We build handling robots and sell them through system integrators, who put them in press shops, foundries and palletising lines. They keep asking for a floor-mounted six-axis industrial robot arm that lifts engine blocks, axles and full layers of goods between conveyors standing all round it. Cells are tight and floors are dusty and wet. Machines run two shifts. Integrators install the arm with a 2 t workshop crane and have it serviced by ordinary fitters.

It runs from our present control cabinet, whose cables end at the robot's foot. Tools need air, 24 V, a field bus and a sensor line. An overrun at full speed must not cost the owner a main structural part.

| Need | Target or limit |
|---|---|
| Payload | 360 kg, centred up to 200 mm ahead of the tool face and 150 mm off its axis |
| Reach, main vertical axis to wrist centre | 2,655 mm |
| Turn about the base | every direction, no blind sector |
| Speed | 90°/s on the first five axes, 160°/s at the tool |
| Repeatability | ±0.15 mm |
| Base, on the floor | within 1,100 × 700 mm |
| Mass | 1,800 kg at most |
| Supply | 400 V three-phase, 15 kVA |
| Protection of the body | IP54 |
| Tool face | ISO 9409-1-160-11-M12 |
| Overrun of the three main axes | caught; only cheap parts replaced |
| Greasing | from outside, no cover removed |
| Volume | 1,200 a year |
| Works cost of the arm | US$30,000 |

---

**What 360 kg at full stretch asks**

The payload weighs 3.53 kN. Its centre lies 270 + 200 mm from the wrist's bend axis and 150 mm aside, so the wrist must hold 3.53 × √(0.47² + 0.15²) = 1.74 kN m plus the head's own weight. At the shoulder the layout decides the load.

**Splitting the shoulder load**

| Choice | Taken | Rejected, and why |
|---|---|---|
| Elbow drive | Motor on the shoulder axis, turning a 400 mm crank and a rear link | Drive at the elbow: about 120 kg more at the end of the lower arm, and J2 would carry the forearm's moment too, about 16 kN m |
| Balance | None | Spring or gas balancer: cost, and it takes the room of the J1 motor and cables |
| Wrist motors | Behind the elbow, with three nested shafts | Motors at the wrist: 43 kg moved 1.4 m forward, × 9.81 = 0.6 kN m more on J3 |
| J1 stop | Swinging dog | Fixed stop: its own width leaves a blind sector |

With the parallelogram, J2 feels everything beyond the elbow as if it hung at the elbow. That is (360 + about 304 kg) × 9.81 × 1.02 m = 6.6 kN m, or about 7.3 with the lower arm. J3 carries the moment about the elbow: 3.53 × 1.76 m for the payload and 1.3 for the wrist, about 7.5 kN m. The two loads are nearly equal, so both axes get the same motor, reducer and cheek plate. That serves the cost aim.

The links are 1,050 mm and 1,250 mm, with the forearm's axis 200 mm above the elbow and the shoulder 370 mm ahead of J1.

**Six drives from two motors**

The main motors give 40 N m, the wrist motors 12 N m, all up to 4,000 rpm. Each reducer is a two-stage cycloidal unit with its own main bearings.

| Axis | Needs | Rated / peak, N m | Ratio | Motor rpm at full speed |
|---|---|---|---|---|
| J1 | acceleration | 4,000 / 10,000 | 191 | 2,870 at 90°/s |
| J2 | 7,300 N m | 7,000 / 17,500 | 219 | 3,830 at 105°/s |
| J3 | 7,500 N m | 7,000 / 17,500 | 219 | 3,650 at 100°/s |
| J4 | 1,740 N m + head | 1,960 / 4,000 | 212 | 3,890 at 110°/s |
| J5 | 1,740 N m + head | 1,960 / 4,000 | 211 | 3,870 at 110°/s |
| J6 | 3.53 × 0.15 = 530 N m | 1,050 / 2,500 | 127 | 3,810 at 180°/s |

On J1, J2, J3 and J6 the reducers set these limits: J2's motor alone would give 40 × 219 = 8,760 N m. J4 and J5 are rated for the wrist's load. On J1, the payload at 3.12 m has 3,500 kg m², so full speed takes at least 1.57 × 3,500 / 10,000 = 0.55 s.

J2 and J3 exceed their lasting torque at full stretch. That stays open: the buyer must say how long and how often the arm holds there. From pose to pose J2's root mean square should be about 4,500 N m, an estimate still to be tested. The brakes hold 50 × 219 = 10,950 N m.

**Hollow iron links**

- The lower arm is a box of about 196 × 260 mm with 12 mm walls. J2's peak torque stresses it to about 25 MPa. Its harness windows lie near the neutral axis.
- The forearm narrows to a tube about 158 mm across with an 8 mm wall. There the payload and wrist give 4.8 kN m, or 36 MPa at rest.
- The link is pulled hardest at 155° between crank and arm: 17,500 / (0.4 × sin 25°) = 104 kN at peak. The overhung 60 mm crank pin sees 180 MPa.
- Elbow and link pivots run on pairs of tapered roller bearings, set free of play by lock nuts.

**Three shafts through one wrist**

Spur pairs behind the elbow turn two tubes and a shaft, one inside the other. The wheels get smaller toward the motors, so each pinion passes those behind its own. Mitre gears turn the J5 and J6 drives through the bend. The back of the one on J5's reducer would rub on the carrier's face, so that face has a relief 90 mm across and 2 mm deep. The two inner shafts are located in the wrist, where shims set the mitre gears. Their rear ends slide in splined wheels, so the forearm's length never reaches a mesh. The price is coupling: J4 disturbs J5 and J6, and J5 disturbs J6. The controller adds the shares.

**Making 1,200 a year**

| Pieces | Material | Process, and what it asks |
|---|---|---|
| Base | cast iron | sand cast, milled; 1.5° draft, 3 mm stock |
| Turret, cheek plates, arms, crank, link, wrist, head | ductile iron | the same; cores make the turret, arms and wrist hollow |
| Motor plate | aluminium A356 | sand cast, milled |
| Spur gears | 16MnCr5 | turned, hobbed, case-hardened, fits ground |
| Mitre gears | 16MnCr5 | turned, straight teeth milled, case-hardened |
| Pins, shafts | 42CrMo4 | turned or sawn, ground |
| Sleeves, shims, tool flange, wrist cover | C45 | turned |
| Flat covers, panel, brackets, saddle | S235 | laser cut, some bent |
| Stop dog | S355 | plasma cut, bored |
| Battery board | FR4 | etched, placed |

Welded boxes would need many seams and stress relief for each link, so castings win at this volume. Straight mitre teeth and unground flanks save special gear machines; they run louder.

Motors, reducers, bearings, seals, buffers, sockets and conduit fittings are bought.

**Catching an overrun**

Urethane buffers are to stop J2 and J3. For J1, a peg under the turret swings the dog against one of two abutments at about ±186°. The dog bends and is replaced; it is laid out for 8 kJ. At 110°/s payload and wrist alone would carry about that much, and the arms would bring it to about 10. So J1's amplifier holds the axis to 90°/s, which leaves 10 × (90 / 110)² = 6.7 kJ. Before release the dog's reserve must be tested.

**Sixteen lines through J1**

Six power cables, six encoder cables and four tool lines (air, 24 V, field bus, sensors) rise through an 80 mm bore on the J1 axis. A cleat in the base keeps the twist off the sockets. The wrist motors' cables loop round the shoulder and run partly inside the lower arm. The tool lines take an outside conduit, where fitters can reach them, with couplings on the forearm and a spring retractor.

**Putting it together**

1. Base, J1 reducer, centre gear, turret and J1 motor are stacked from below.
2. Lower arm, crank and both shoulder reducers are joined on the bench and lowered between the cheeks with 6 mm free each side. The cheek plates then slide in from outside.
3. Link and forearm follow, then the J4 reducer, wrist and head.
4. Wheels, motor plate and wrist motors go in from behind; panel and conduit come last.

Ten nipples serve the joints from outside. The head's transfer gears are greased through two screw plugs. Fitters can change the motors from outside; the wrist's shrunk-on, shimmed gears need a service trial.

**Check against the brief**

| Target | Verdict |
|---|---|
| Payload | met at the wrist, 1.74 and about 0.1 for the head, of 1.96 kN m; J2 and J3 hold full stretch only briefly, which stays open |
| Reach | missed by 1 mm: 370 + 1,050 cos 14° + 1,265 = 2,654 mm at the travel limits. The forearm and its three shafts must grow by 2 mm before the pattern is made, which the model doesn't have yet; how the longer arm clears itself when folded has first to be worked out |
| All directions | met, ±185° |
| Speed | met by each axis alone, 90°/s at the slowest with J1 held to that, 180°/s at the tool; to be tested where J2 or J3 alone lifts the full load at full stretch, as 7,500 × 1.57 = 11.8 kW leaves only 3.2 of the supply's 15 for losses; missed when J2 and J3 lift the full load together at full stretch, as 90°/s on both takes (7,300 + 7,500) × 1.57 = 23.2 kW, over the supply, so the buyer must allow slower lifts or a larger cabinet |
| Repeatability | to be tested; play in J1's gear pair gives 0.2 / 126 / 36 × 2,655 = 0.12 mm in all |
| Base | met, 956 × 610 mm over the battery box |
| Mass | met, 1,540 kg bare, about 1,595 with conduit, within the crane's 2 t |
| Supply | voltage met; intake to be tested. At full stretch J2 alone could take 7,300 × 1.83 = 13.4 kW and J3 7,500 × 1.75 = 13.1 kW more, and J1's hardest starts 10,000 × 1.57 = 15.7 kW even at 90°/s. So the controller must cap the sum of all six axes at 12 kW, a limit not set yet, which slows such lifts and starts and leaves 15 - 12 = 3 for losses. Whether the present cabinet's amplifiers and plugs fit is to be checked |
| IP54 | to be tested; O-rings, lip seals and caps close the body |
| Tool face | met in size, but the standard's fits aren't in the model yet and must be added; the front 5 mm of the flange are turned to the standard's 200 mm. The rim behind is 230 mm across, to hold the conduit's clamp and the screw heads, which are sunk 1 mm below the tool face |
| Overrun | missed by J3's buffer for the folded arm, which must be stronger; to be tested on all three axes, the dog above all; it is laid out for 8 kJ and gets 6.7 at J1's 90°/s |
| Greasing | met, ten nipples and two plugs, covers on |
| Volume | suits sand casting and hobbing |
| Cost | not costed; served by two motor types, twin shoulder drives, no balancer and straight mitres |

Weak spots:

- The conduit allows less roll than the bare wrist's ±360°. Beyond 110° of J5 its clamp bars 60° of J6.
- The crank casting may hold a shrinkage void of about 2 cm³, so first castings must be sectioned.
- J3's buffer for the folded arm is met at 27° between crank and arm, and its 35 mm of give let them close by about 10° more. At 17° the rear link already strikes the lower arm. The payload at 100°/s brings ½ × 360 × (1.76 × 1.75)² = 1.7 kJ and the fall adds 7,500 × 0.17 = 1.3, which fills the buffer's 3 kJ before forearm and rotor count. It must be made stronger, and the overrun test must show that the buffer stops the fold before that.
- The J4 and J5 reducers last 6,000 hours at a mean of 1,600 N m, so a cycle that keeps the full load moment on the wrist wears them out sooner. Two shifts are about 4,000 hours a year, so their life must be worked out from the buyer's cycles, and larger units fitted if it is short.

design.py (build123d, millimetres) builds the pieces and their assembly, and ends with product, the parts list, where each made piece names the folder of its shop programs. Its other words: bodies: what moves as one, the first standing still; joins: how the copies of a body hold; joints: a tree, each at 0 in the pose drawn; loops: pins that close a linkage; couples: gears, screws, belts and cables; followers: pushed along until they touch; cables: drawn only; order: each copy with the way it comes from, and how far; show: about six seconds of the product at work; stands: false if it is held, hung or bolted down; mounted: what a wall, door or bench holds; pushed: stays until it is moved on; yearly: how many are made in a year; spec: the ratings, loads, sizes and flows of such a product; drives: what moves each axis; tools: tool points with their payload; tolerances: datums, sizes and fits that matter, by piece. Part 1 of 5:

FILE: design.py
"""Six-axis handling robot with a parallelogram arm: 360 kg payload, 2,655 mm reach."""

import math
from functools import cache
from typing import NamedTuple

from build123d import *


# ---------------------------------------------------------------- Axes

SHOULDER_OFFSET, SHOULDER_HEIGHT = 370, 820
LOWER_ARM, CRANK = 1050, 400
ELBOW_RISE, FOREARM = 200, 1250
HEAD_LENGTH = 270
J1, J2, J3, J4, J5, J6 = -90, -62.5, 0.5, -6, -118, 0
J1_RANGE, J2_RANGE, J3_RANGE, J5_RANGE, ROLL_RANGE = (-185, 185), (-75, 76), (-134, 90), (-125, 125), (-360, 360)

# ---------------------------------------------------------------- Shop standards

STOCK, DRAFT, GABLE, LEAD_IN = 3, 1.5, 0.02, 0.8
SLIP, TIGHT = 0.04, 0.03  # off a spigot, and on a shaft that is pressed
LIGHT, SNUG = 0.012, 0.02  # on a bearing's journal (about k5), and off its seat (about N7)
RUBBER_GRIP = 0.3  # on the diameter of a seal or cap
ENTRY_SQUEEZE = 4  # on the diameter of the slit plug, which closes it on its cables
PITCH = {3: 0.5, 4: 0.7, 6: 1, 8: 1.25, 10: 1.5, 12: 1.75, 16: 2, 20: 2.5}
CLEARANCE = {3: 3.4, 4: 4.5, 6: 6.6, 8: 9, 10: 11, 12: 13.5, 16: 17.5}
SCREW_HEAD = {3: (5.5, 2.5), 4: (7, 3), 6: (10, 5), 8: (13, 6), 10: (16, 8), 12: (18, 10), 16: (24, 14)}  # ISO 4762: head, key
KEY_SIZE, KEY_LENGTH, KEY_SEAT, KEY_WAY = 6, 16, 3.5, 2.8  # DIN 6885 A
MOTOR_KEY_LENGTH, MOTOR_KEY_WAY = 45, 3.3
SPLINES, SPLINE_WIDTH, SPLINE_HEIGHT, SPLINE_GROOVE, SPLINE_ROOM, SPLINE_FLOAT = 4, 6, 2, 2.8, 0.5, 4  # straight-sided, centred by their flanks, and free to slide each way
MASTERING_PIN = 10


def polar(radius, angle):
    return radius * math.cos(math.radians(angle)), radius * math.sin(math.radians(angle))


def circle_of(count, diameter, start=0, step=None):
    return [polar(diameter / 2, start + k * (step or 360 / count)) for k in range(count)]


def corners_of(length, width, x=0, y=0):
    return [(x + i * length / 2, y + j * width / 2) for i, j in ((-1, -1), (1, -1), (1, 1), (-1, 1))]


def both_sides(points):
    """A half outline, and its mirror image on the way back."""
    return [*points, *[(-p[0], *p[1:]) for p in points[::-1] if p[0]]]


class Motor(NamedTuple):
    square: float
    corner: float
    length: float
    pilot: float
    circle: float
    screw: int
    flange: float
    shaft: float
    collar: float
    reach: float
    key: float
    rotor: float
    bearing: tuple
    socket: float


class Bearing(NamedTuple):
    bore: float
    outside: float
    width: float


class LockNut(NamedTuple):
    thread: float
    pitch: float
    outside: float
    height: float


# ---------------------------------------------------------------- Bought units

MAIN_MOTOR = Motor(square=174, corner=48, length=222, pilot=114.3, circle=200, screw=12, flange=18, shaft=35, collar=8, reach=58, key=10, rotor=104, bearing=Bearing(40, 80, 18), socket=40)
WRIST_MOTOR = Motor(square=130, corner=38, length=196, pilot=110, circle=145, screw=8, flange=12, shaft=24, collar=18, reach=72, key=8, rotor=72, bearing=Bearing(30, 62, 16), socket=28)
MOTOR_SPIGOT = 5
J1_RATIO, SHOULDER_RATIO, J4_RATIO, J5_RATIO, J6_RATIO = 36, 219, 81, 101, 75
BEARINGS = {
    "6822": Bearing(110, 140, 16), "6932": Bearing(160, 220, 28), "32014": Bearing(70, 110, 25), "32012": Bearing(60, 95, 23), "32008": Bearing(40, 68, 19),
    "6815": Bearing(75, 95, 10), "6811": Bearing(55, 72, 9), "6808": Bearing(40, 52, 7), "6806": Bearing(30, 42, 7), "6008": Bearing(40, 68, 15),
    "6004": Bearing(20, 42, 12), "6204": Bearing(20, 47, 14), "HK2020": Bearing(20, 26, 20),
}
LOCK_NUTS = {"Elbow": LockNut(65, 2, 85, 12), "Crank": LockNut(55, 2, 75, 11), "Link": LockNut(35, 1.5, 52, 9)}  # DIN 981 sizes
BUFFER, FRONT_BUFFER, BUFFER_LENGTH, BUFFER_STUD, BUFFER_STUD_LENGTH = 125, 90, 80, 12, 16
CORD, GROOVE_DEPTH = 3, 2.3
O_RINGS = {  # bores
    "Main motor": 120, "Wrist motor": 115, "J1": 405, "Shoulder": 378, "Shoulder carrier": 230, "J4": 218, "J4 carrier": 120, "Wrist cover": 82, "J5 carrier": 60, "J6": 106,
}

# ---------------------------------------------------------------- Base and J1

FOOT, FOOT_TOP, FOOT_LIFT, FOOT_PAD = 610, 34, 4, 136
FOOT_PADS = corners_of(464, 464)
FLOOR_BOLTS = corners_of(530, 430) + corners_of(430, 530)
EYEBOLTS = corners_of(536, 536)  # M20 for DIN 580 eyebolts, 1,200 kg each
JACKING_THREADS = corners_of(572, 280)
BASE_TOP, BASE_WEB = 205, 123
BASE_CONE = [(0, 20), (301, 20), (299, 38), (283, 62, 40), (243, 190, 30), (241, BASE_TOP + STOCK), (0, BASE_TOP + STOCK)]
FIXTURE_Y, FIXTURE_Z, FIXTURE_SCREWS, FIXTURE_PINS = -284, 104, both_sides([(30, 0)]), both_sides([(60, 0)])  # seat of the mastering fixture, its holes
TUNNEL_WIDTH, TUNNEL_TOP, BOX_WIDTH, BOX_FRONT, PANEL_X, PANEL_Y, PANEL_Z = 340, 196, 450, 400, 55, 600, 100  # cable way and connector box
PANEL_SIZE, PANEL_THICKNESS = (434, 180), 4
PANEL_SCREWS = corners_of(410, 160) + corners_of(140, 160)
SOCKETS_X, BATTERY_X, PANEL_BULKHEADS = (-168, -92, -16), 132, [(50, z) for z in (-51, -17, 17, 51)]
SOCKET_SCREWS, BATTERY_SCREWS, BATTERY_LID_SCREWS = corners_of(32, 130), corners_of(92, 100, BATTERY_X), both_sides([(42, 0)])
BOTTOM_OPENING, BOTTOM_SEAT, BOTTOM_Z, BOTTOM_THICKNESS, BOTTOM_SCREWS = 452, 510, 9, 2, circle_of(10, 482)
DOG_Y, DOG_Z, DOG_LENGTH, DOG_WIDTH, DOG_THICKNESS, DOG_HEEL, DOG_BORE, DOG_SHANK = 535, 208, 288, 60, 40, 104, 66, 60  # J1's stop
DOG_PIN_Z, DOG_SWING, STOP_PEG, STOP_PEG_X, STOP_PEG_Z = 150, 25.5, 80, -305, DOG_Z + 4
BOARD_SIZE, BOARD_THICKNESS, BOARD_HOLES, BOARD_LIFT = (80, 60), 1.6, corners_of(70, 50), 10
BOARD_INLET, BOARD_OUTLET = (-18, 20), (0, -20)
TUNNEL_ROOF, CLEAT_AT, CLEAT_SCREWS, EARTH_AT = 168, (0, 360), both_sides([(45, 0)]), (-105, 410)
J1_OUTLET_X, J1_OUTLET_Z = 275, 132
J1_PILOT, J1_CARRIER, J1_FLANGE_TOP, TABLE_Z = 400, 368, 238, 268
J1_CASE_SCREWS = circle_of(24, 435, 7.5)
CABLE_TUBE, CABLE_TUBE_TOP, TUBE_SEAL, TUBE_SEAL_Z, CABLE_ENTRY, CABLE_ENTRY_Z = 90, 344, 110, 330, 116, 346
GEAR_MODULE, J1_TEETH, BACKLASH = 2.5, (19, 101), 0.1  # pinion and wheel
J1_MOTOR_ANGLE, J1_MOTOR_Z = 70, 430
J1_MOTOR_AT = polar(GEAR_MODULE * sum(J1_TEETH) / 2, J1_MOTOR_ANGLE)
J1_CARRIER_SCREWS = circle_of(18, 304, J1_MOTOR_ANGLE + 31.25, 17.5)  # all round but for the pinion
J1_DECK_SCREWS, J1_BOSS_SCREWS, J1_BOSS_SEAT = J1_CARRIER_SCREWS[1:-2], [J1_CARRIER_SCREWS[0], *J1_CARRIER_SCREWS[-2:]], 402
J1_PIN_RADIUS, J1_PIN_ANGLE = 260, 120  # a mastering pin passes through turret and base with J1 at 0
CENTRE_GEAR_Z, CENTRE_GEAR_WIDTH, CENTRE_BEARING_Z, CENTRE_GEAR_SCREWS = 270, 22, 303, circle_of(6, 136)

# ---------------------------------------------------------------- Turret and shoulder

DECK_Z, SEAL_BOSS_Z, TUB_RIM, TUB_FRONT = 322, 360, 425, 590
DRAINS = [(-345, -90), (-345, 90)]
NEAR_CHEEK, FAR_CHEEK, CHEEK_WALL, CHEEK_RADIUS = -335, 287, 45, 228
TURRET_TABLE = [(0, 251), (197, 260), (200, 277), (279, 281, 8), (281, 312, 16), (235, 332), (0, 345)]
TURRET_ROWS = [  # height, front, rear, near side, far side, radius at the near front, at the far front and behind
    (296, -402, 226, -240, 236, 180, 170, 300), (345, -452, 222, -254, 243, 165, 140, 300), (425, -492, 220, -283, 262, 142, 90, 300),
    (520, -536, 220, -316, 278, 100, 44, 260), (610, -570, 220, -331, 283, 40, 24, 200), (720, -584, 220, -332, 284, 16, 16, 180),
    (800, -586, 220, -332, 284, 12, 12, 180),
]
TUB_ROWS = [
    (DECK_Z, -398, 190, -215, 205, 150, 135, 300), (350, -434, 202, -235, 223, 138, 118, 300), (425, -471, 200, -261, 237, 120, 74, 300),
    (520, -514, 200, -282, 238, 84, 40, 250), (640, -550, 200, -284, 238, 60, 40, 200),
]
CABLE_PORT, CABLE_PORT_AT = 46, (-125, 530)
LOW_PAD_Y, LOW_PAD_AT, LOW_PAD_HOLES = -329, (-324, 540), [(-324, 527), (-324, 567)]
PLATE_RADIUS, PLATE_RIM, PLATE_SEAT, PLATE_HUB = 218, 25, 10, 51  # cheek plate, from the cheek's face
SHOULDER_PILOT, SHOULDER_CARRIER, SHOULDER_LENGTH, SHOULDER_FLANGE, ARM_FLANGE_RADIUS = 370, 300, 90, 28, 222
ARM_FACE, CRANK_FACE = FAR_CHEEK - PLATE_HUB - SHOULDER_LENGTH, NEAR_CHEEK + PLATE_HUB + SHOULDER_LENGTH
PLATE_SCREWS, SHOULDER_CARRIER_SCREWS, SHOULDER_CASE_SCREWS = circle_of(12, 400, 15), circle_of(24, 260), circle_of(24, 410)
STANDOFFS, STANDOFF_LENGTH = [polar(174, 115), polar(174, 160)], 130
PLATE_SPARE_HOLES = circle_of(6, 400) + [polar(174, 67), polar(174, 247)]
FRONT_STOP, FRONT_STOPS_Y, REAR_STOP, REAR_STOP_Y = (-521, 608, 99), (-55, 45), (-460, 499, 14), 100  # seats of J2's buffers: x, z and the way they face
CHEEK_PIN, MASTERING_J2, MASTERING_J3 = (-146, 623), -30, 45  # in this pose, mastering pins pass through the cheeks into arm and crank

# ---------------------------------------------------------------- Lower arm, crank and link

ARM_WALL, BARREL_RADIUS, FORK_OUTSIDE, FORK_INSIDE, EAR_RADIUS = 12, 155, 128, 76, 78
ARM_ROWS = [  # along the arm, near side, far side, rear, front, corner radius
    (50, -106, 101, -108, 128, 30), (170, -112, 102, -74, 180, 32), (280, -112, 104, -50, 194, 32), (440, -96, 100, -70, 190, 32),
    (600, -98, 102, -70, 206, 32), (740, -116, 116, -64, 184, 32), (880, -124, 124, -58, 128, 26), (1040, -124, 124, -56, 72, 20),
]
ARM_WINDOWS, ARM_WINDOW = [(450, 60), (700, 60)], 90  # harness windows in the far wall
STOP_LUG_X, STOP_LUG_Y, STOP_LUG_END = -85, 98, -352  # it meets J2's rear buffer
FOLD_STOP, STRETCH_STOP = (832, 98, 28), (679, -13, -90)  # seats of J3's buffers, which the forearm meets at 27 and 158 degrees between crank and arm
FEED_RIB, FEED_RIBS_AT = (60, 130), both_sides([(108, 105)])  # inside both walls, they feed the stretch buffer's seat from the fork as the iron freezes
LINK_WAY, LINK_WAY_Z = 64, -112  # a groove in the barrel
ARM_LIFTING, ARM_LIFTING_Z = [(254, 23), (284, 23)], 194  # over the centre of gravity of arm, crank and both reducers
ELBOW_JOURNAL, ELBOW_CAP, ELBOW_CAP_THICKNESS, ELBOW_LUG = 80, 150, 10, 72
ELBOW_CAP_SCREWS, ELBOW_DRAW_SCREWS = circle_of(6, 116), circle_of(3, 40)
ELBOW_BEARING_Y, SEAL_WIDTH = 60, 10
CRANK_HUB, CRANK_BOSS, CRANK_SLEEVE = -130, -37, 75
LINK_WEB, LINK_SHOULDER, PIN_SHANK = 23, 3, 48
LINK_ENDS = {"lower": (0, 62, 34, BEARINGS["32012"]), "upper": (LOWER_ARM, 57, 30, BEARINGS["32008"])}  # place, radius, half width and bearings of each eye
LINK_SEAL = 8
LINK_THREADS = [(110, -26), (520, -42), (940, -8)]  # they hold the link on the mill
LINK_OUTLINE = [(0, 38), (200, -4, 300), (520, -4, 900), (LOWER_ARM, 38), (LOWER_ARM, -36), (520, -82, 900), (170, -82, 300), (0, -42)]

# ---------------------------------------------------------------- Forearm

NOSE_X, GEAR_CASE_X, MOTOR_PLATE_X = -882, 104, 122
TUBE_PROFILE = [(133, NOSE_X - STOCK), (134, -850, 6), (100, -838, 30), (85, -795, 80), (79, -560, 900), (84, -330, 900), (107, -60, 200), (107, 30)]
TUBE_ROOM = [(102, -858), (44, -855), (44, -839), (86, -839), (77, -800), (71, -560), (76, -330), (98, -60), (98, 8, 20), (42, 12)]
NOSE_LUG_Z, NOSE_WALL_X, J4_DEPTH, J4_INPUT, J4_SEAL, J4_GREASE_WAY = 48, -852, 24, 72, 95, 50  # a wall behind the J4 reducer keeps its grease in
LEVER_HALF, LEVER_GAP, LEVER_EYE = 62, 33, 57
J4_PILOT, J4_FLANGE, J4_CASE_SCREWS, J4_CARRIER_SCREWS = 210, 26, circle_of(16, 245, 11.25), circle_of(24, 172, 7.5)
WRIST_MOTOR_ANGLES = {"J4": 195, "J5": -15, "J6": 90}
WRIST_MODULE, WRIST_TEETH = 2, {"J4": (29, 76), "J5": (34, 71), "J6": (39, 66)}  # the wheels are stepped, so each pinion passes those behind its own
WRIST_MOTORS_AT = {axis: polar(WRIST_MODULE * sum(WRIST_TEETH[axis]) / 2, angle) for axis, angle in WRIST_MOTOR_ANGLES.items()}
MOTOR_PLATE_OUTLINE = both_sides([(0, -101), (178, -96, 30), (178, 42, 40), (72, 182, 40), (0, 184)])
GEAR_CASE_OUTLINE = both_sides([(0, -99), (164, -90, 55), (164, 5, 60), (40, 168, 50), (0, 170)])
GEAR_CASE_ROOM = both_sides([(0, -82), (150, -76, 48), (150, 0, 48), (32, 154, 40), (0, 155)])
MOTOR_PLATE_SCREWS, MOTOR_PLATE_DOWELS = both_sides([(20, -90), (150, 55), (80, 140)]), both_sides([(115, 98)])
GEAR_WIDTH, GEAR_X = 16, {"J4": 48, "J5": 66, "J6": 84}  # front faces of the three wheels
DRIVE_SHAFTS = {"J4": (60, 50, 388, FOREARM + 50), "J5": (40, 25, 60, FOREARM + 70), "J6": (20, 0, 20, FOREARM + 104)}  # outside, bore, from, to
NEEDLES_X = 1050  # a bearing in the J5 tube keeps the J6 shaft from whirling at its 2,250 rpm
GEAR_CASE_VENT = (90, 392)

# ---------------------------------------------------------------- Wrist

WRIST_RADIUS, NECK_RADIUS, WRIST_FLANGE, WRIST_FLANGE_BACK = 102, 57, 300, 262
WRIST_NEAR, WRIST_FAR, WRIST_COVER_PILOT, WRIST_COVER_SCREWS = -76, 68, 76, circle_of(6, 100)
NECK_BEARINGS_X = (82, 281)
FRONT_CAP, FRONT_CAP_X, FRONT_CAP_THICKNESS = 62, -97, 7  # closes the way for the press and the puller of the mitre gears
J5_PILOT, J5_RADIUS, J5_FLANGE, J5_DEPTH, J5_CASE_SCREWS = 202, 119, 28, 26, circle_of(24, 220, 7.5)
J5_OUTER_SCREWS, J5_INNER_SCREWS = circle_of(16, 148, 67.5, 15), [polar(74, angle) for angle in (-33, -18, 18, 33)]
HEAD_INSIDE, HEAD_DISC, HEAD_FLOOR, HEAD_COVER_Y, COVER_THICKNESS, HEAD_END, HEAD_SCREW_SEAT, HEAD_PILOT = -154, -174, -192, -212, 6, 200, 11, 42
TRANSFER_MODULE, TRANSFER_TEETH, TRANSFER_WIDTH, TRANSFER_Y, TRANSFER_HUB_Y = 2, (28, 50), 14, -195, -187  # gear and idler
IDLER_X, IDLER_ROOM, GEAR_ROOM, GEAR_WAY = TRANSFER_MODULE * sum(TRANSFER_TEETH) / 2, 54, 32, 50
SIDE_SHAFT_X, SIDE_BEARINGS_Y, CROSS_HUB_Y = 2 * IDLER_X, (-52, -171), -177
HEAD_COVER_OUTLINE = [(-40, -42, 14), (IDLER_X, -72, 80), (195, -54, 14), (197, 0, 60), (195, 54, 14), (IDLER_X, 72, 80), (-40, 42, 14), (-42, 0, 60)]
HEAD_COVER_SCREWS = [(x, side * z) for x, z in ((-24, 33), (IDLER_X, 63), (178, 42)) for side in (1, -1)]
MITRE_MODULE, MITRE_ADDENDUM, MITRE_DEDENDUM = 3, 2.4, 3  # stub teeth
J6_PILOT, J6_CARRIER_SCREWS, J6_CASE_SCREWS = 100, circle_of(12, 132, 15), circle_of(12, 210, 15)
FLANGE_THICKNESS, FLANGE_RADIUS, FLANGE_RECESS, FLANGE_FLAT, TOOL_FACE, TOOL_STEP = 24, 115, 184, 112, 200, 5  # the tool's face stands proud of the rim
TOOL_HOLES, TOOL_PILOT = circle_of(12, 160), 100  # ISO 9409-1-160-11-M12; the first hole takes the pin


class Mitre(NamedTuple):
    teeth: int
    face: float
    bore: float
    hub: float
    front: float  # from the apex, as are the next two
    plate: float
    back: float
    shaft: float  # as ground
    bearing: tuple = ()  # one that sits in its front


LARGE_MITRE, SMALL_MITRE = Mitre(30, 13, 40, 58, 43, 50, 78, 40.01, BEARINGS["6204"]), Mitre(18, 9, 20, 38, 20, 32, 41, 19.99)
MITRE_BEARING_X = 45  # it locates the J6 shaft in the J5 gear

# ---------------------------------------------------------------- Dress pack

CONDUIT, CLAMP_HEIGHT, CLAMP_SCREW, BRACKET_THICKNESS = 70, 68, 8, 8
SADDLE_X, SADDLE_LENGTH, SADDLE_Z, SADDLE_THICKNESS, SADDLE_BEND = -422, 204, 96, 5, 12
SADDLE_NEAR, SADDLE_FAR, SADDLE_LIP, SADDLE_DROP = -110, 190, -200, 100
SADDLE_SCREWS, RETRACTOR_SCREWS = corners_of(150, 40, SADDLE_X), corners_of(150, 40, SADDLE_X, 150)
EQUIPMENT_PADS = [(SADDLE_X - 75, SADDLE_Z + STOCK), (SADDLE_X + 75, SADDLE_Z + STOCK), (-700, 90), (-130, 112), (-60, 114)]  # along the forearm, and over its axis as cast
BULKHEADS = [(x, -160) for x in (-488, -440, -392, -344)]
ELBOW_PAD_Y, ELBOW_BRACKET_SCREWS, ELBOW_CLAMP_AT = -142, [(-122, 182), (-62, 182)], (-98, 95)
SHOULDER_CLAMP_AT = (-200, 10)
TURRET_PAD_Y, TURRET_PAD_HOLES = -275, [(-355, 376), (-320, 376), (-285, 376)]
SIDE_PAD_HOLES = [(x, 389) for x in (26, 56, 86)]
TURRET_BRACKET_X, TURRET_BRACKET_WIDTH, TURRET_BRACKET_Z, TURRET_BRACKET_TOP, TURRET_BRACKET_END, TURRET_BRACKET_BEND = -285, 100, 303, 396, -515, 12
TURRET_CLAMP_AT = (-262, -480)
REAR_CLAMP_AT = (178, -102)

# ---------------------------------------------------------------- Clamps of the arm's harness

HARNESS, HARNESS_HEIGHT, HARNESS_CLAMP, HARNESS_SCREWS = 30, 29, (30, 71, 61), [(0, -26), (0, 26)]  # DIN 3015-1, group 5
TURRET_HARNESS_AT, ARM_HARNESS_AT, LEVER_HARNESS_AT = (-180, 182, 360), [(310, 136), (870, 136)], (190, 120, 56)
CLAMP_STANDOFF = 30  # lifts the first clamp on the arm over the J2 reducer's screws
TOOL_LINES = [(9, "black rubber"), (20, "#6db6ee rubber"), (9, "#f08a3c rubber"), (9, "#c9cbd0 rubber")]  # valve supply, air, field bus, sensors
TOOL_RISERS = [(d, polar(0 if d > 10 else 16, 90 * k)) for k, (d, _) in enumerate(TOOL_LINES)]  # diameter, and place in the tube of J1
MOTOR_RISERS = {axis: [(15 if axis < 4 else 10, polar(30, angle)), (7, polar(30, angle + 26))] for axis, angle in enumerate((345, 105, 270, 45, 165, 215), 1)}


# ================================================================ Modelling helpers

def on_x(x, way=1, y=0, z=0):
    return Plane((x, y, z), x_dir=(0, 1, 0), z_dir=(way, 0, 0))


def on_y(y, way=1, x=0, z=0):
    return Plane((x, y, z), x_dir=(1, 0, 0), z_dir=(0, way, 0))


def on_z(z, way=1, x=0, y=0):
    return Plane((x, y, z), x_dir=(1, 0, 0), z_dir=(0, 0, way))


def aimed(x, z, angle, y=0):
    """A plane that faces at this angle from +x toward +z."""
    along, up = polar(1, angle)
    return Plane((x, y, z), x_dir=(0, 1, 0), z_dir=(along, 0, up))


def outline(points):
    """A face through corners (x, y) or (x, y, radius)."""
    turns = []
    for before, here, after in zip([points[-1], *points], points, [*points[1:], points[0]]):
        corner = Vector(here[:2])
        if len(here) == 2:
            turns.append([corner])
            continue
        back, on = (Vector(before[:2]) - corner).normalized(), (Vector(after[:2]) - corner).normalized()
        half = math.radians(back.get_angle(on)) / 2
        leg, crown = here[2] / math.tan(half), here[2] / math.sin(half) - here[2]
        turns.append([corner + back * leg, corner + (back + on).normalized() * crown, corner + on * leg])
    edges = []
    for turn, following in zip(turns, [*turns[1:], turns[0]]):
        if len(turn) == 3:
            edges.append(Edge.make_three_point_arc(*turn))
        edges.append(Edge.make_line(turn[-1], following[0]))
    return Face(Wire(edges))


def spin(profile, plane=Plane.XY, mode=Mode.ADD):
    """Revolves corners (radius, height) about the plane's normal."""
    revolve(plane * (Plane.XZ * outline(profile)), Axis(plane.origin, plane.z_dir), mode=mode)


def oblong(length, width, radius, x=0, y=0):
    return outline([(*p, radius) for p in corners_of(length, width, x, y)])


def disc(diameter, x=0, y=0):
    return Pos(x, y) * Face(Wire.make_circle(diameter / 2))


def boss(plane, face, height, edge=0, taper=DRAFT, both=False):
    """A drafted pad on the plane, its top edge rounded."""
    with BuildPart() as part:
        extrude(face, height, dir=(0, 0, 1), taper=taper)
        if edge:
            fillet(part.edges().group_by(Axis.Z)[-1], edge)
        if both:
            mirror(about=Plane.XY)
    return plane * part.part


def gabled(plane, face, length, pull):
    """A prism that lies in a mould's parting. For draft, its end is a flat roof with the ridge in the parting."""
    prism, up = plane * Solid.extrude(face, (0, 0, length + 30)), Vector(pull)
    rise = max(abs(corner.dot(up)) for corner in (prism.bounding_box().min, prism.bounding_box().max))
    gable = outline([(-1, -rise - 10), (length - 10 * GABLE, -rise - 10), (length + GABLE * rise, 0), (length - 10 * GABLE, rise + 10), (-1, rise + 10)])
    across = Plane(plane.origin - up * plane.origin.dot(up), x_dir=plane.z_dir, z_dir=plane.z_dir.cross(up))
    return prism & across.offset(-1000) * Solid.extrude(gable, (0, 0, 2000))


def eased(rows, count):
    """Rows at even steps, on curves that pass through the given ones without overshoot."""
    rates = [[(v - u) / (b[0] - a[0]) for u, v in zip(a, b)] for a, b in zip(rows, rows[1:])]
    slopes = [rates[0], *([2 * p * q / (p + q) if p * q > 0 else 0 for p, q in zip(a, b)] for a, b in zip(rates, rates[1:])), rates[-1]]
    for i in range(count):
        at = rows[0][0] + (rows[-1][0] - rows[0][0]) * i / (count - 1)
        k = max(j for j in range(len(rows) - 1) if rows[j][0] <= at)
        step = rows[k + 1][0] - rows[k][0]
        t = (at - rows[k][0]) / step
        yield [(1 - t) ** 2 * ((1 + 2 * t) * a + t * step * p) + t * t * ((3 - 2 * t) * b + (t - 1) * step * q) for a, b, p, q in zip(rows[k], rows[k + 1], slopes[k], slopes[k + 1])]


def cast_section(left, right, low, high, *radii):
    """A rounded box that is widest at its parting line and has draft both ways."""
    lean, (low_left, high_left, both_right) = math.tan(math.radians(DRAFT)), (radii * 3)[:3]

    def corner(x, inward, y, radius):
        return x + inward * lean * abs(y), y, min(radius, 0.96 * abs(y))

    return outline([(left, 0), corner(left, 1, low, low_left), corner(right, -1, low, both_right), (right, 0), corner(right, -1, high, both_right), corner(left, 1, high, high_left)])


def lofted(rows, plane_at, count=14):
    return Solid.make_loft([(plane_at(row[0]) * cast_section(*row[1:])).outer_wire() for row in eased(rows, count)])


class Facing(NamedTuple):
    """A round or ring-shaped face, milled flat."""
    plane: Plane
    outside: float
    inside: float = 0
    clear: float = 14

    def cutters(self):
        ring = disc(self.outside) - disc(self.inside) if self.inside else disc(self.outside)
        return [self.plane * Solid.extrude(ring.face(), (0, 0, self.clear))]


class Flat(NamedTuple):
    """A face or a pocket of any outline, milled flat."""
    plane: Plane
    face: Face
    clear: float = 14

    def cutters(self):
        return [self.plane * Solid.extrude(self.face, (0, 0, self.clear))]


class Bore(NamedTuple):
    """A seat with a flat shoulder and a lead-in."""
    plane: Plane
    d: float
    depth: float
    lead: float = LEAD_IN

    def cutters(self):
        r = self.d / 2
        mouth = [(r, -self.lead), (r + self.lead, 0)] if self.lead else [(r, 0)]
        with BuildPart() as part:
            spin([(0, -self.depth), (r, -self.depth), *mouth, (0, 0)], self.plane)
        return [part.part]


class Holes(NamedTuple):
    """Holes of one size: "drill", "tap", "ream" or "pin" (reamed all the way) with the drill's point under them, or a flat-bottomed "counterbore"."""
    plane: Plane
    points: list
    d: float
    depth: float
    kind: str = "drill"
    sink: float = 0

    @property
    def drill(self):
        return {"tap": round(self.d - PITCH.get(self.d, 0) + 0.01, 1), "ream": self.d - 0.2, "pin": self.d - 0.2}.get(self.kind, self.d)

    @property
    def drill_depth(self):
        return self.depth + {"tap": 3 * PITCH.get(self.d, 0), "ream": 2}.get(self.kind, 0)

    def cutters(self):
        r, pilot, tip = self.d / 2, self.drill / 2, 0 if self.kind == "counterbore" else 0.3 * self.drill
        foot = dict.fromkeys([(pilot, -self.drill_depth), (pilot, -self.depth), (r, -self.depth)])
        mouth = [(r, r - self.sink / 2), (self.sink / 2 + 1, 1)] if self.sink else [(r, 1)]
        with BuildPart() as part:
            spin([(0, -self.drill_depth - tip), *foot, *mouth, (0, 1)])
        return [place * part.part for place in places(self.plane, self.points)]


def places(plane, points):
    return [plane.location * Pos(*p) for p in points]


def machine(cuts):
    for cut in cuts.values():
        add(cut.cutters(), mode=Mode.SUBTRACT)


def pierce(plane, points, d, depth):
    """Plain holes, down from the plane."""
    extrude([plane * disc(d, *p) for p in points], depth, dir=-plane.z_dir, mode=Mode.SUBTRACT)


def motor_screws(motor):
    return circle_of(4, motor.circle, 45)


def flipped(points):
    """The same points, seen from the other side."""
    return [(x, -y) for x, y in points]


def grease_port(name, plane, depth):
    return {name: Holes(plane, CENTRE, 8, 10, "tap"), f"{name} way": Holes(plane, CENTRE, 5, depth)}


def zero_mark(plane):
    """A drilled dot, which faces another on the reducer's case when the axis is at 0."""
    return Holes(plane, CENTRE, 3, 1)


def under_cheek_pin(angle):
    """The place of the cheeks' mastering pins on a link that is turned up by this angle."""
    at = (Vector(CHEEK_PIN) - (-SHOULDER_OFFSET, SHOULDER_HEIGHT)).rotate(Axis.Z, -angle)
    return at.X, at.Y


CENTRE, SIDES = [(0, 0)], {"near": -1, "far": 1}

# ================================================================ Castings: outside, cores, machining


@cache
def base_outside():
    with BuildPart() as part:
        add(boss(on_z(FOOT_LIFT), oblong(FOOT, FOOT, 34), FOOT_TOP - FOOT_LIFT, edge=5))
        add([boss(on_z(FOOT_LIFT, -1), disc(FOOT_PAD, *p), FOOT_LIFT + STOCK, taper=5) for p in FOOT_PADS])
        spin(BASE_CONE)
        add(boss(on_z(20), oblong(296, 110, 14, 0, -246), 56, edge=8, taper=4))  # stepped seat of the mastering fixture
        add(boss(on_z(20), oblong(166, 100, 12, 0, -252), FIXTURE_Z + STOCK - 20, edge=3))
        add(boss(on_z(FOOT_LIFT), outline([(-TUNNEL_WIDTH / 2, 190), (TUNNEL_WIDTH / 2, 190), (TUNNEL_WIDTH / 2, BOX_FRONT, 20), (PANEL_X + BOX_WIDTH / 2, BOX_FRONT, 20),
                                           (PANEL_X + BOX_WIDTH / 2, PANEL_Y + 30), (-TUNNEL_WIDTH / 2, PANEL_Y + 30)]), TUNNEL_TOP - FOOT_LIFT, edge=5))
        add(boss(on_z(TUNNEL_TOP - 10, 1, 0, DOG_Y), disc(DOG_HEEL), DOG_Z + STOCK - TUNNEL_TOP + 10))
        for side in (-1, 1):  # abutments of the stop dog
            add(boss(on_z(TUNNEL_TOP - 10, 1, 0, DOG_Y), Rot(0, 0, side * DOG_SWING) * oblong(100, 60, 8, side * (DOG_WIDTH / 2 + 49.5), -85), DOG_Z + DOG_THICKNESS - TUNNEL_TOP + 10, edge=4))
        add(boss(on_z(20), oblong(60, 36, 8, J1_OUTLET_X - 27), J1_OUTLET_Z, edge=6))  # grease outlet
        split(bisect_by=on_y(PANEL_Y + STOCK, -1))
        spin([(0, BASE_WEB + STOCK), (68, BASE_WEB + STOCK), (72, BASE_WEB - 2), (194, BASE_WEB - 2, 10), (197, 215), (0, 215)], mode=Mode.SUBTRACT)  # grease cup
    return part.part


@cache
def base_cores():
    """The room under the web, with the cable way out to the panel"""
    with BuildPart() as part:
        near, far = 30 - TUNNEL_WIDTH / 2, PANEL_X + BOX_WIDTH / 2 - 30
        add(boss(on_z(32), outline([(near, 150, 20), (-near, 150, 20), (-near, BOX_FRONT + 26, 20), (far, BOX_FRONT + 26, 20), (far, PANEL_Y + 50, 20), (near, PANEL_Y + 50, 20)]), TUNNEL_ROOF - 32, edge=6))
        spin([(0, 103), (226, 103, 26), (232, 200), (0, 200)], mode=Mode.SUBTRACT)
        extrude(on_z(DOG_PIN_Z, 1, 0, DOG_Y) * disc(90), 30, mode=Mode.SUBTRACT)
        spin([(0, -40), (BOTTOM_OPENING / 2 - 2, -40), (BOTTOM_OPENING / 2, FOOT_LIFT), (BOTTOM_OPENING / 2, 25), (266, 30, 8), (248, 102, 16), (41, 102), (40, 160), (0, 160)])
    return [part.part]


PANEL_PLANE, J1_OUTLET_PLANE, FIXTURE_PLANE = on_y(PANEL_Y, 1, PANEL_X, PANEL_Z), on_x(J1_OUTLET_X, z=J1_OUTLET_Z), on_z(FIXTURE_Z, 1, 0, FIXTURE_Y)
BASE_CUTS = {
    **{f"foot {k + 1}": Facing(on_z(0, -1, *p), FOOT_PAD + 4) for k, p in enumerate(FOOT_PADS)},
    "locating notch": Flat(on_z(20, -1), oblong(44, 60, 11, 0, FOOT / 2 + 10), 20),
    "reducer face": Facing(on_z(BASE_TOP), 486, 386),
    "reducer pilot": Bore(on_z(BASE_TOP), J1_PILOT, 14),
    "tube face": Facing(on_z(BASE_WEB), 150, 70),
    "tube pilot": Bore(on_z(BASE_WEB), CABLE_TUBE, 24),
    "bolt seats": Holes(on_z(FOOT_TOP + 1), FLOOR_BOLTS, 44, 3, "counterbore"),
    "panel face": Flat(PANEL_PLANE, oblong(BOX_WIDTH + 10, TUNNEL_TOP + 10, 4)),
    "cover seat": Facing(on_z(BOTTOM_Z, -1), BOTTOM_SEAT, BOTTOM_OPENING - 6),
    "fixture seat": Flat(FIXTURE_PLANE, oblong(180, 34, 11, 0, -2), STOCK + 1),
    "dog seat": Facing(on_z(DOG_Z, 1, 0, DOG_Y), DOG_HEEL + 4),
    "dog pin": Bore(on_z(DOG_Z, 1, 0, DOG_Y), DOG_SHANK, DOG_Z - DOG_PIN_Z + 1),
    "eyebolt threads": Holes(on_z(FOOT_TOP), EYEBOLTS, 20, FOOT_TOP + 5, "tap"),
    "cover screws": Holes(on_z(BOTTOM_Z, -1), BOTTOM_SCREWS, 6, 12, "tap"),
    "fixture screws": Holes(FIXTURE_PLANE, FIXTURE_SCREWS, 10, 20, "tap"),
    "fixture pins": Holes(FIXTURE_PLANE, FIXTURE_PINS, MASTERING_PIN, 15, "pin", 11),
    "mastering pin": Holes(on_z(TUNNEL_TOP), [polar(J1_PIN_RADIUS, J1_PIN_ANGLE)], MASTERING_PIN, 15, "pin", 11),
    "floor bolts": Holes(on_z(FOOT_TOP), FLOOR_BOLTS, 24, FOOT_TOP + 1),
    "jacking threads": Holes(on_z(FOOT_TOP), JACKING_THREADS, 10, FOOT_TOP, "tap"),
    "reducer screws": Holes(on_z(BASE_TOP), J1_CASE_SCREWS, 16, 32, "tap"),
    "panel screws": Holes(PANEL_PLANE, PANEL_SCREWS, 6, 14, "tap"),
    "cleat screws": Holes(on_z(TUNNEL_TOP, 1, *CLEAT_AT), CLEAT_SCREWS, CLEARANCE[8], TUNNEL_TOP - TUNNEL_ROOF + 1),
    "earth screw's shank": Holes(on_z(TUNNEL_TOP), [EARTH_AT], CLEARANCE[8], TUNNEL_TOP - TUNNEL_ROOF - 14),
    "earth screw": Holes(on_z(TUNNEL_ROOF + 14), [EARTH_AT], 8, 17, "tap"),
    "grease outlet": Holes(J1_OUTLET_PLANE, CENTRE, 8, 10, "tap"),
    "grease way": Holes(J1_OUTLET_PLANE, CENTRE, 6, 83),
}


def make_base():
    with BuildPart() as part:
        add(base_outside())
        add(base_cores(), mode=Mode.SUBTRACT)
        machine(BASE_CUTS)
    return part.part


def cheek(y, way):
    return on_y(y, way, -SHOULDER_OFFSET, SHOULDER_HEIGHT)


@cache
def turret_outside():
    with BuildPart() as part:
        add(lofted(TURRET_ROWS, on_z))
        spin(TURRET_TABLE)
        add(gabled(on_z(TURRET_ROWS[0][0] + 2, -1), cast_section(-401, 0, -235, 239, 170, 180, 10), 2.2, (0, 1, 0)))
        add(gabled(on_z(283, -1), disc(546), 2.2, (0, 1, 0)))
        add(boss(on_y(100), oblong(194, 148, 14, J1_MOTOR_AT[0], -374), 138, edge=10))  # bulge under the J1 motor
        spin([(0, NEAR_CHEEK - STOCK), (CHEEK_RADIUS, NEAR_CHEEK - STOCK), (CHEEK_RADIUS + 8, 0), (CHEEK_RADIUS, FAR_CHEEK + STOCK), (0, FAR_CHEEK + STOCK)], cheek(0, 1))
        add(boss(on_y(-150, -1), oblong(116, 46, 10, *TURRET_PAD_HOLES[1]), -TURRET_PAD_Y - 150 + STOCK))
        add(boss(on_y(-150, -1), oblong(106, 46, 10, *SIDE_PAD_HOLES[1]), -TURRET_PAD_Y - 150 + STOCK))
        add(boss(on_y(-300, -1), oblong(36, 84, 12, -146, 645), -NEAR_CHEEK - 300 + STOCK))
        add(boss(on_y(-290, -1), oblong(84, 90, 6, *LOW_PAD_AT), -LOW_PAD_Y - 290, edge=2))
        add(gabled(on_z(DECK_Z - 10, -1, STOP_PEG_X), disc(STOP_PEG), DECK_Z - 10 - STOP_PEG_Z + STOCK, (0, 1, 0)))  # it meets J1's stop dog
    return part.part


@cache
def turret_cores():
    near, far = NEAR_CHEEK + CHEEK_WALL, FAR_CHEEK - CHEEK_WALL
    with BuildPart() as part:
        add(lofted(TUB_ROWS, on_z, 10))
        extrude(on_x(-640) * outline([(near, TUB_FRONT, 40), (far, TUB_FRONT, 40), (far, 1100), (near, 1100)]), 900, dir=(1, 0, 0))  # between the cheeks
        extrude(on_y(300, -1) * outline([(270, TUB_RIM), (270, 830), (-139, 830), (-139, 796), (0, TUB_RIM, 110)]), 650, dir=(0, -1, 0))  # their sloping backs
        add(boss(on_z(300), oblong(200, 230, 24, J1_MOTOR_AT[0], J1_MOTOR_AT[1] + 12), 122), mode=Mode.SUBTRACT)
        add(boss(on_z(400), oblong(176, 176, 14, *J1_MOTOR_AT), J1_MOTOR_Z + STOCK - 400), mode=Mode.SUBTRACT)
        add(boss(on_z(300), disc(176), SEAL_BOSS_Z + STOCK - 300), mode=Mode.SUBTRACT)
        add(boss(on_z(300), disc(56, *REAR_CLAMP_AT), J1_MOTOR_Z + STOCK - 300), mode=Mode.SUBTRACT)
        add(boss(on_z(300, 1, *TURRET_HARNESS_AT[:2]), oblong(40, 112, 8, 0, 14), TURRET_HARNESS_AT[2] - 300), mode=Mode.SUBTRACT)
        add([boss(on_z(300), disc(46, *p), 121) for p in J1_BOSS_SCREWS], mode=Mode.SUBTRACT)
        rim = outline([(-400, -25), (-130, -25), (-105, -45), (400, -45), (400, 65), (-400, 65)])  # it is cut back where the crank swings in
        extrude(aimed(*FRONT_STOP) * rim, -36, mode=Mode.SUBTRACT)  # the front wall's rim carries two buffers, and its inside a third
        extrude(aimed(*REAR_STOP) * oblong(280, 176, 16, 170, 20), -80, mode=Mode.SUBTRACT)
        extrude(on_z(SEAL_BOSS_Z + STOCK) * disc(126), 100)  # cable way past the motor's boss
        extrude(cheek(NEAR_CHEEK - 45, 1) * disc(SHOULDER_PILOT - 2 * STOCK), FAR_CHEEK - NEAR_CHEEK + 90)
        extrude(on_y(NEAR_CHEEK - 20, 1, *CABLE_PORT_AT) * disc(CABLE_PORT), FAR_CHEEK - NEAR_CHEEK + 40)
        spin([(0, 215), (135, 215), (135, 302), (67, 302), (67, 316), (52, 316), (52, 380), (0, 380)])  # gear chamber
        spin([(0, 290), (31, 290), (31, 310), (54, 335), (54, 450), (0, 450)], on_z(0, 1, *J1_MOTOR_AT))
    return [part.part]


J1_MOTOR_PLANE, TURRET_HARNESS_PLANE = on_z(J1_MOTOR_Z, 1, *J1_MOTOR_AT), Plane(TURRET_HARNESS_AT, x_dir=(-1, 0, 0))
CHEEKS = {"near": cheek(NEAR_CHEEK, -1), "far": cheek(FAR_CHEEK, 1)}
J1_NIPPLE = [polar(110, -70)]
FRONT_STOP_PLANES, REAR_STOP_PLANE = [aimed(*FRONT_STOP, y) for y in FRONT_STOPS_Y], aimed(*REAR_STOP, REAR_STOP_Y)
TURRET_CUTS = {
    "table rim": Facing(on_z(TABLE_Z - 5, -1), 404, 260),
    "peg end": Facing(on_z(STOP_PEG_Z, -1, STOP_PEG_X), STOP_PEG + 4),
    "carrier pilot": Bore(on_z(TABLE_Z - 5, -1), J1_CARRIER, 5),
    "pinion room": Bore(on_z(TABLE_Z, -1, *J1_MOTOR_AT), 58, 24, 0),
    "bearing seat": Bore(on_z(CENTRE_BEARING_Z - 1, -1), BEARINGS["6822"].outside, 1 + BEARINGS["6822"].width),
    "bearing relief": Bore(on_z(CENTRE_BEARING_Z, -1), 128, 19, 0),
    "motor face": Flat(J1_MOTOR_PLANE, oblong(178, 178, 14), 6),
    "motor pilot": Bore(J1_MOTOR_PLANE, MAIN_MOTOR.pilot, 8),
    "clamp face": Facing(on_z(J1_MOTOR_Z, 1, *REAR_CLAMP_AT), 60),
    "seal face": Facing(on_z(SEAL_BOSS_Z), 122, 82),
    "entry seat": Bore(on_z(SEAL_BOSS_Z), CABLE_ENTRY, SEAL_BOSS_Z - CABLE_ENTRY_Z),
    "seal seat": Bore(on_z(CABLE_ENTRY_Z), TUBE_SEAL, CABLE_ENTRY_Z - TUBE_SEAL_Z),
    "screw seats": Holes(on_z(DECK_Z + 1), J1_DECK_SCREWS, 28, 3, "counterbore"),
    "boss screw seats": Holes(on_z(J1_MOTOR_Z + STOCK), J1_BOSS_SCREWS, 26, J1_MOTOR_Z + STOCK - J1_BOSS_SEAT, "counterbore"),
    **{f"{side} cheek": Facing(plane, 2 * CHEEK_RADIUS + 6, 356) for side, plane in CHEEKS.items()},
    **{f"{side} cheek bore": Bore(plane, SHOULDER_PILOT, 18) for side, plane in CHEEKS.items()},
    "cheek pad": Flat(on_y(NEAR_CHEEK, -1), oblong(44, 92, 4, -146, 645)),
    "bracket pad": Flat(on_y(TURRET_PAD_Y, -1), oblong(120, 48, 11, *TURRET_PAD_HOLES[1])),
    "side pad": Flat(on_y(TURRET_PAD_Y, -1), oblong(110, 48, 11, *SIDE_PAD_HOLES[1])),
    "carrier screws": Holes(on_z(DECK_Z), J1_DECK_SCREWS, CLEARANCE[16], DECK_Z - TABLE_Z + 1),
    "boss screws": Holes(on_z(J1_BOSS_SEAT), J1_BOSS_SCREWS, CLEARANCE[16], J1_BOSS_SEAT - TABLE_Z + 1),
    "drains": Holes(on_z(DECK_Z), DRAINS, 12, 36),
    "table mastering pin": Holes(on_z(277, -1), flipped([polar(J1_PIN_RADIUS, J1_PIN_ANGLE + J1)]), MASTERING_PIN, 51, "ream"),
    **{f"buffer thread {k + 1}": Holes(plane, CENTRE, BUFFER_STUD, 20, "tap") for k, plane in enumerate([*FRONT_STOP_PLANES, REAR_STOP_PLANE])},
    **{f"{side} mastering pin": Holes(on_y(y, SIDES[side], *CHEEK_PIN), CENTRE, MASTERING_PIN, CHEEK_WALL + 10, "ream") for side, y in (("near", NEAR_CHEEK), ("far", FAR_CHEEK))},
    "motor screws": Holes(J1_MOTOR_PLANE, motor_screws(MAIN_MOTOR), 12, 25, "tap"),
    "clamp screw": Holes(on_z(J1_MOTOR_Z), [REAR_CLAMP_AT], CLAMP_SCREW, 16, "tap"),
    "harness screws": Holes(TURRET_HARNESS_PLANE, HARNESS_SCREWS, 6, 12, "tap"),
    "grease inlet": Holes(on_z(DECK_Z), J1_NIPPLE, 8, 23, "tap"),
    **{f"{side} plate screws": Holes(plane, PLATE_SCREWS, 16, 28, "tap") for side, plane in CHEEKS.items()},
    "cheek pad holes": Holes(on_y(NEAR_CHEEK, -1), [(CHEEK_PIN[0], 667)], 8, 14, "tap"),
    "low pad holes": Holes(on_y(LOW_PAD_Y, -1), LOW_PAD_HOLES, 8, 14, "tap"),
    "pad holes": Holes(on_y(TURRET_PAD_Y, -1), TURRET_PAD_HOLES + SIDE_PAD_HOLES, 10, 15, "tap"),
}


def make_turret():
    with BuildPart() as part:
        add(turret_outside())
        add(turret_cores(), mode=Mode.SUBTRACT)
        machine(TURRET_CUTS)
    return part.part


@cache
def cheek_plate_outside():
    top, seat, hub = PLATE_RIM + STOCK, PLATE_SEAT + STOCK, -PLATE_HUB - 5 - STOCK
    with BuildPart() as part:
        spin([(0, seat), (143, seat), (145, top), (PLATE_RADIUS - 1, top, 8), (PLATE_RADIUS, -STOCK), (188, -STOCK), (187, -15), (166, -20, 12), (160, hub),
              (147, hub), (146, hub + 5), (112, hub + 5), (104, -24, 10), (0, -24)])
    return part.part


def cheek_plate_cores():
    with BuildPart() as part:
        spin([(0, -55), (52, -55), (54, -STOCK), (52, 45), (0, 45)])
    return [part.part]


PLATE_NIPPLE = [polar(100, 90)]
CHEEK_PLATE_CUTS = {
    "hub rim": Facing(on_z(-PLATE_HUB - 5, -1), 326, 286),
    "carrier pilot": Bore(on_z(-PLATE_HUB - 5, -1), SHOULDER_CARRIER, 5),
    "spigot and flange": Facing(on_z(0, -1), 2 * PLATE_RADIUS + 20, SHOULDER_PILOT - 2 * SLIP, 20),
    "rim": Facing(on_z(PLATE_RIM), 2 * PLATE_RADIUS + 4, 280),
    "dish": Bore(on_z(PLATE_RIM), 294, PLATE_RIM - PLATE_SEAT, 3),
    "motor pilot": Bore(on_z(PLATE_SEAT), MAIN_MOTOR.pilot, 8),
    "cheek screws": Holes(on_z(PLATE_RIM), PLATE_SCREWS, CLEARANCE[16], PLATE_RIM + 1),
    "carrier screws": Holes(on_z(PLATE_SEAT), SHOULDER_CARRIER_SCREWS, CLEARANCE[16], PLATE_SEAT + PLATE_HUB + 1),
    "motor screws": Holes(on_z(PLATE_SEAT), motor_screws(MAIN_MOTOR), 12, 22, "tap"),
    "bracket holes": Holes(on_z(PLATE_RIM), STANDOFFS + PLATE_SPARE_HOLES, 10, 15, "tap"),
    "grease ports": Holes(on_z(PLATE_SEAT), PLATE_NIPPLE, 8, 10, "tap"),
    "grease ways": Holes(on_z(PLATE_SEAT), PLATE_NIPPLE, 5, 42),
}


def make_cheek_plate():
    with BuildPart() as part:
        add(cheek_plate_outside())
        add(cheek_plate_cores(), mode=Mode.SUBTRACT)
        machine(CHEEK_PLATE_CUTS)
    return part.part


ARM_BUFFER_PLANES = [aimed(*FOLD_STOP), aimed(*STRETCH_STOP)]

ARM_OUTLET, CRANK_OUTLET = (aimed(*polar(ARM_FLANGE_RADIUS - 0.5, angle), angle, y) for angle, y in ((-37.5, ARM_FACE - 11), (-52.5, CRANK_FACE + 11)))  # behind the reducers
ARM_HARNESS_PLANES = [on_y(y, 1, x) for x, y in ARM_HARNESS_AT]


@cache
def lower_arm_outside():
    back, ear = ARM_FACE - SHOULDER_FLANGE, FORK_OUTSIDE + STOCK
    with BuildPart() as part:
        add(lofted(ARM_ROWS, on_x, 18))
        spin([(0, -ear - 6), (BARREL_RADIUS - 2, -ear, 10), (BARREL_RADIUS, back - 2, 26), (ARM_FLANGE_RADIUS, back, 4), (ARM_FLANGE_RADIUS, ARM_FACE + STOCK), (0, ARM_FACE + 11)], on_y(0))
        spin([(0, -ear - 3), (EAR_RADIUS, -ear), (EAR_RADIUS, ear), (0, ear + 3)], on_y(0, 1, LOWER_ARM))
        add([boss(on_z(0, 1, x, y + STOCK), oblong(38, 100, 4, 0, -50), 38, edge=2, both=True) for x, y in ARM_HARNESS_AT])
        loft([on_z(-100) * oblong(40, 88, 8, STOP_LUG_X + 16, STOP_LUG_Y), on_z(STOP_LUG_END) * oblong(28, 76, 8, STOP_LUG_X + 16, STOP_LUG_Y)])  # stop lug and its rib
        loft([on_z(-100) * oblong(130, 52, 8, STOP_LUG_X + 75, STOP_LUG_Y + 16), on_z(STOP_LUG_END + 4) * oblong(40, 40, 8, STOP_LUG_X + 32, STOP_LUG_Y + 16)])
        add(boss(ARM_BUFFER_PLANES[1], disc(BUFFER + 25), 70, taper=-3), mode=Mode.SUBTRACT)
        add(boss(on_z(LINK_WAY_Z, -1), oblong(320, LINK_WAY, 4), 60, taper=-5), mode=Mode.SUBTRACT)
    return part.part


@cache
def lower_arm_cores():
    room = [(x, near + ARM_WALL, far - ARM_WALL, rear + ARM_WALL, front - ARM_WALL, 18) for x, near, far, rear, front, _ in ARM_ROWS[:-3]]
    behind_seat = ARM_BUFFER_PLANES[1].offset(-24)
    with BuildPart() as part:
        add(lofted([*room, (740, -96, 96, -52, 171, 18), (880, -68, 68, -42, 110, 18)], on_x))
        spin([(0, -190), (107, -186), (107, -103), (98, -103), (98, -84), (137, -84, 20), (137, 112, 24), (0, 112)], on_y(0))
        extrude(on_y(FORK_INSIDE, -1) * outline([(755, 230), (840, 70, 80), (858, -110), (1170, -110), (1170, 230)]), 2 * FORK_INSIDE, dir=(0, -1, 0))  # fork
        extrude(ARM_BUFFER_PLANES[0] * oblong(230, 150, 1, 0, 10), -28, mode=Mode.SUBTRACT)  # walls behind the buffers and the groove, and where J2's front buffers bear
        extrude(behind_seat * oblong(230, BUFFER + 55, 80), 90, mode=Mode.SUBTRACT)
        extrude([behind_seat * oblong(*FEED_RIB, 4, *p) for p in FEED_RIBS_AT], 90, mode=Mode.SUBTRACT)
        extrude(on_z(LINK_WAY_Z + 16, -1) * oblong(320, LINK_WAY + 36, 4), 70, mode=Mode.SUBTRACT)
        extrude(on_y(110, -1) * outline([(74, 116), (150, 146), (240, 164), (305, 168), (305, 230), (40, 230)]), 220, dir=(0, -1, 0), mode=Mode.SUBTRACT)
        extrude(on_y(0, 1, LOWER_ARM) * disc(ELBOW_JOURNAL - 2 * STOCK), FORK_OUTSIDE + 10, both=True)
        extrude([on_y(60, 1, *p) * disc(ARM_WINDOW) for p in ARM_WINDOWS], 90)
    with BuildPart() as recess:
        spin([(0, ARM_FACE - 14), (182, ARM_FACE - 14), (182, 190), (0, 197)], on_y(0))
    return [part.part, recess.part]


LOWER_ARM_CUTS = {
    "reducer face": Facing(on_y(ARM_FACE), 2 * ARM_FLANGE_RADIUS + 4, 356),
    "reducer pilot": Bore(on_y(ARM_FACE), SHOULDER_PILOT, 10),
    "far ear": Facing(on_y(FORK_OUTSIDE, 1, LOWER_ARM), 2 * EAR_RADIUS + 4),
    "barrel end": Facing(on_y(-FORK_OUTSIDE, -1), 2 * BARREL_RADIUS + 4, 206),
    "bearing seat": Bore(on_y(-FORK_OUTSIDE, -1), BEARINGS["6932"].outside, BEARINGS["6932"].width + 1),
    "near ear": Facing(on_y(-FORK_OUTSIDE, -1, LOWER_ARM), 2 * EAR_RADIUS + 4),
    **{f"{side} elbow bore": Bore(on_y(way * FORK_OUTSIDE, way, LOWER_ARM), ELBOW_JOURNAL, FORK_OUTSIDE - FORK_INSIDE + 1) for side, way in SIDES.items()},
    "reducer screws": Holes(on_y(ARM_FACE), SHOULDER_CASE_SCREWS, 12, SHOULDER_FLANGE + 5, "tap"),
    "lifting threads": Holes(on_z(ARM_LIFTING_Z), ARM_LIFTING, 12, 17, "tap"),
    "mastering pin": Holes(on_y(STOP_LUG_Y + 40, 1, *under_cheek_pin(90 + MASTERING_J2)), CENTRE, MASTERING_PIN, 20, "pin"),
    **grease_port("grease outlet", ARM_OUTLET, 44),
    "cap screws": Holes(on_y(-FORK_OUTSIDE, -1, LOWER_ARM), ELBOW_CAP_SCREWS, 8, 18, "tap"),
    **{f"harness pad {k + 1}": Flat(plane, oblong(44, 82, 2)) for k, plane in enumerate(ARM_HARNESS_PLANES)},
    **{f"harness screws {k + 1}": Holes(plane, HARNESS_SCREWS, 6, 12, "tap") for k, plane in enumerate(ARM_HARNESS_PLANES)},
    **{f"buffer thread {k + 1}": Holes(plane, CENTRE, BUFFER_STUD, 32, "tap") for k, plane in enumerate(ARM_BUFFER_PLANES)},
}


def make_lower_arm():
    with BuildPart() as part:
        add(lower_arm_outside())
        add(lower_arm_cores(), mode=Mode.SUBTRACT)
        machine(LOWER_ARM_CUTS)
    return part.part


@cache
def crank_outside():
    face = CRANK_FACE - STOCK
    with BuildPart() as part:
        add(boss(on_y(face), outline([(120, -128), (CRANK + 20, -52, 14), (CRANK + 20, 52, 14), (120, 128)]), 58, edge=10, taper=3))
        spin([(0, face), (ARM_FLANGE_RADIUS, face), (ARM_FLANGE_RADIUS - 1, CRANK_FACE + SHOULDER_FLANGE, 4), (180, CRANK_FACE + SHOULDER_FLANGE, 12), (160, CRANK_HUB - 3, 12), (96, CRANK_HUB - 3),
              (94, CRANK_HUB + 5), (84, CRANK_HUB + 5), (83, -97), (58, -97), (54, -140, 10), (0, -140)], on_y(0))
        spin([(0, face), (58, face), (54, CRANK_BOSS + STOCK), (0, CRANK_BOSS + STOCK)], on_y(0, 1, CRANK))
        loft([on_y(face + 45) * oblong(240, 52, 8, 270, 24), on_y(CRANK_BOSS - 12) * oblong(46, 40, 8, 365, 24)])  # gusset
    return part.part


def crank_cores():
    face = CRANK_FACE - STOCK
    with BuildPart() as part:
        spin([(0, face - 25), (178, face - 25), (182, face), (181, CRANK_FACE + 12), (150, CRANK_FACE + 13), (130, CRANK_FACE + 32, 12), (0, CRANK_FACE + 32)], on_y(0))  # grease room
        spin([(0, face - 30), (25, face - 30), (27, face), (27, CRANK_FACE + 36), (33, CRANK_FACE + 44), (33, CRANK_BOSS - 62), (27, CRANK_BOSS - 54),
              (27, CRANK_BOSS + STOCK), (25, CRANK_BOSS + 30), (0, CRANK_BOSS + 30)], on_y(0, 1, CRANK))
    return part.solids()


CRANK_CUTS = {
    "reducer face": Facing(on_y(CRANK_FACE, -1), 2 * ARM_FLANGE_RADIUS + 6, 356),
    "reducer pilot": Bore(on_y(CRANK_FACE, -1), SHOULDER_PILOT, 10),
    "pin seat": Facing(on_y(CRANK_FACE, -1, CRANK), 80),
    "spigot end": Facing(on_y(-100), 172, 108),
    "bearing spigot": Facing(on_y(-FORK_OUTSIDE), 204, BEARINGS["6932"].bore + TIGHT, 32),
    "boss face": Facing(on_y(CRANK_BOSS, 1, CRANK), 116),
    **{f"{side} pin bore": Bore(on_y(y, SIDES[side], CRANK), BEARINGS["32012"].bore, depth) for side, y, depth in (("near", CRANK_FACE, 42), ("far", CRANK_BOSS, 60))},
    "mastering pin": Holes(on_y(CRANK_FACE - STOCK, -1, *under_cheek_pin(-MASTERING_J3)), CENTRE, MASTERING_PIN, 12, "pin"),
    **grease_port("grease outlet", CRANK_OUTLET, 44),
    "reducer screws": Holes(on_y(CRANK_FACE, -1), SHOULDER_CASE_SCREWS, 12, SHOULDER_FLANGE + 4, "tap"),
}


def make_crank():
    with BuildPart() as part:
        add(crank_outside())
        add(crank_cores(), mode=Mode.SUBTRACT)
        machine(CRANK_CUTS)
    return part.part


@cache
def rear_link_outside():
    with BuildPart() as part:
        add(boss(on_y(0, -1), outline(LINK_OUTLINE[::-1]), LINK_WEB, edge=8, taper=3, both=True))
        for x, radius, half, _ in LINK_ENDS.values():
            spin([(0, -half - STOCK), (radius - 1, -half - STOCK), (radius, 0), (radius - 1, half + STOCK), (0, half + STOCK)], on_y(0, 1, x))
    return part.part
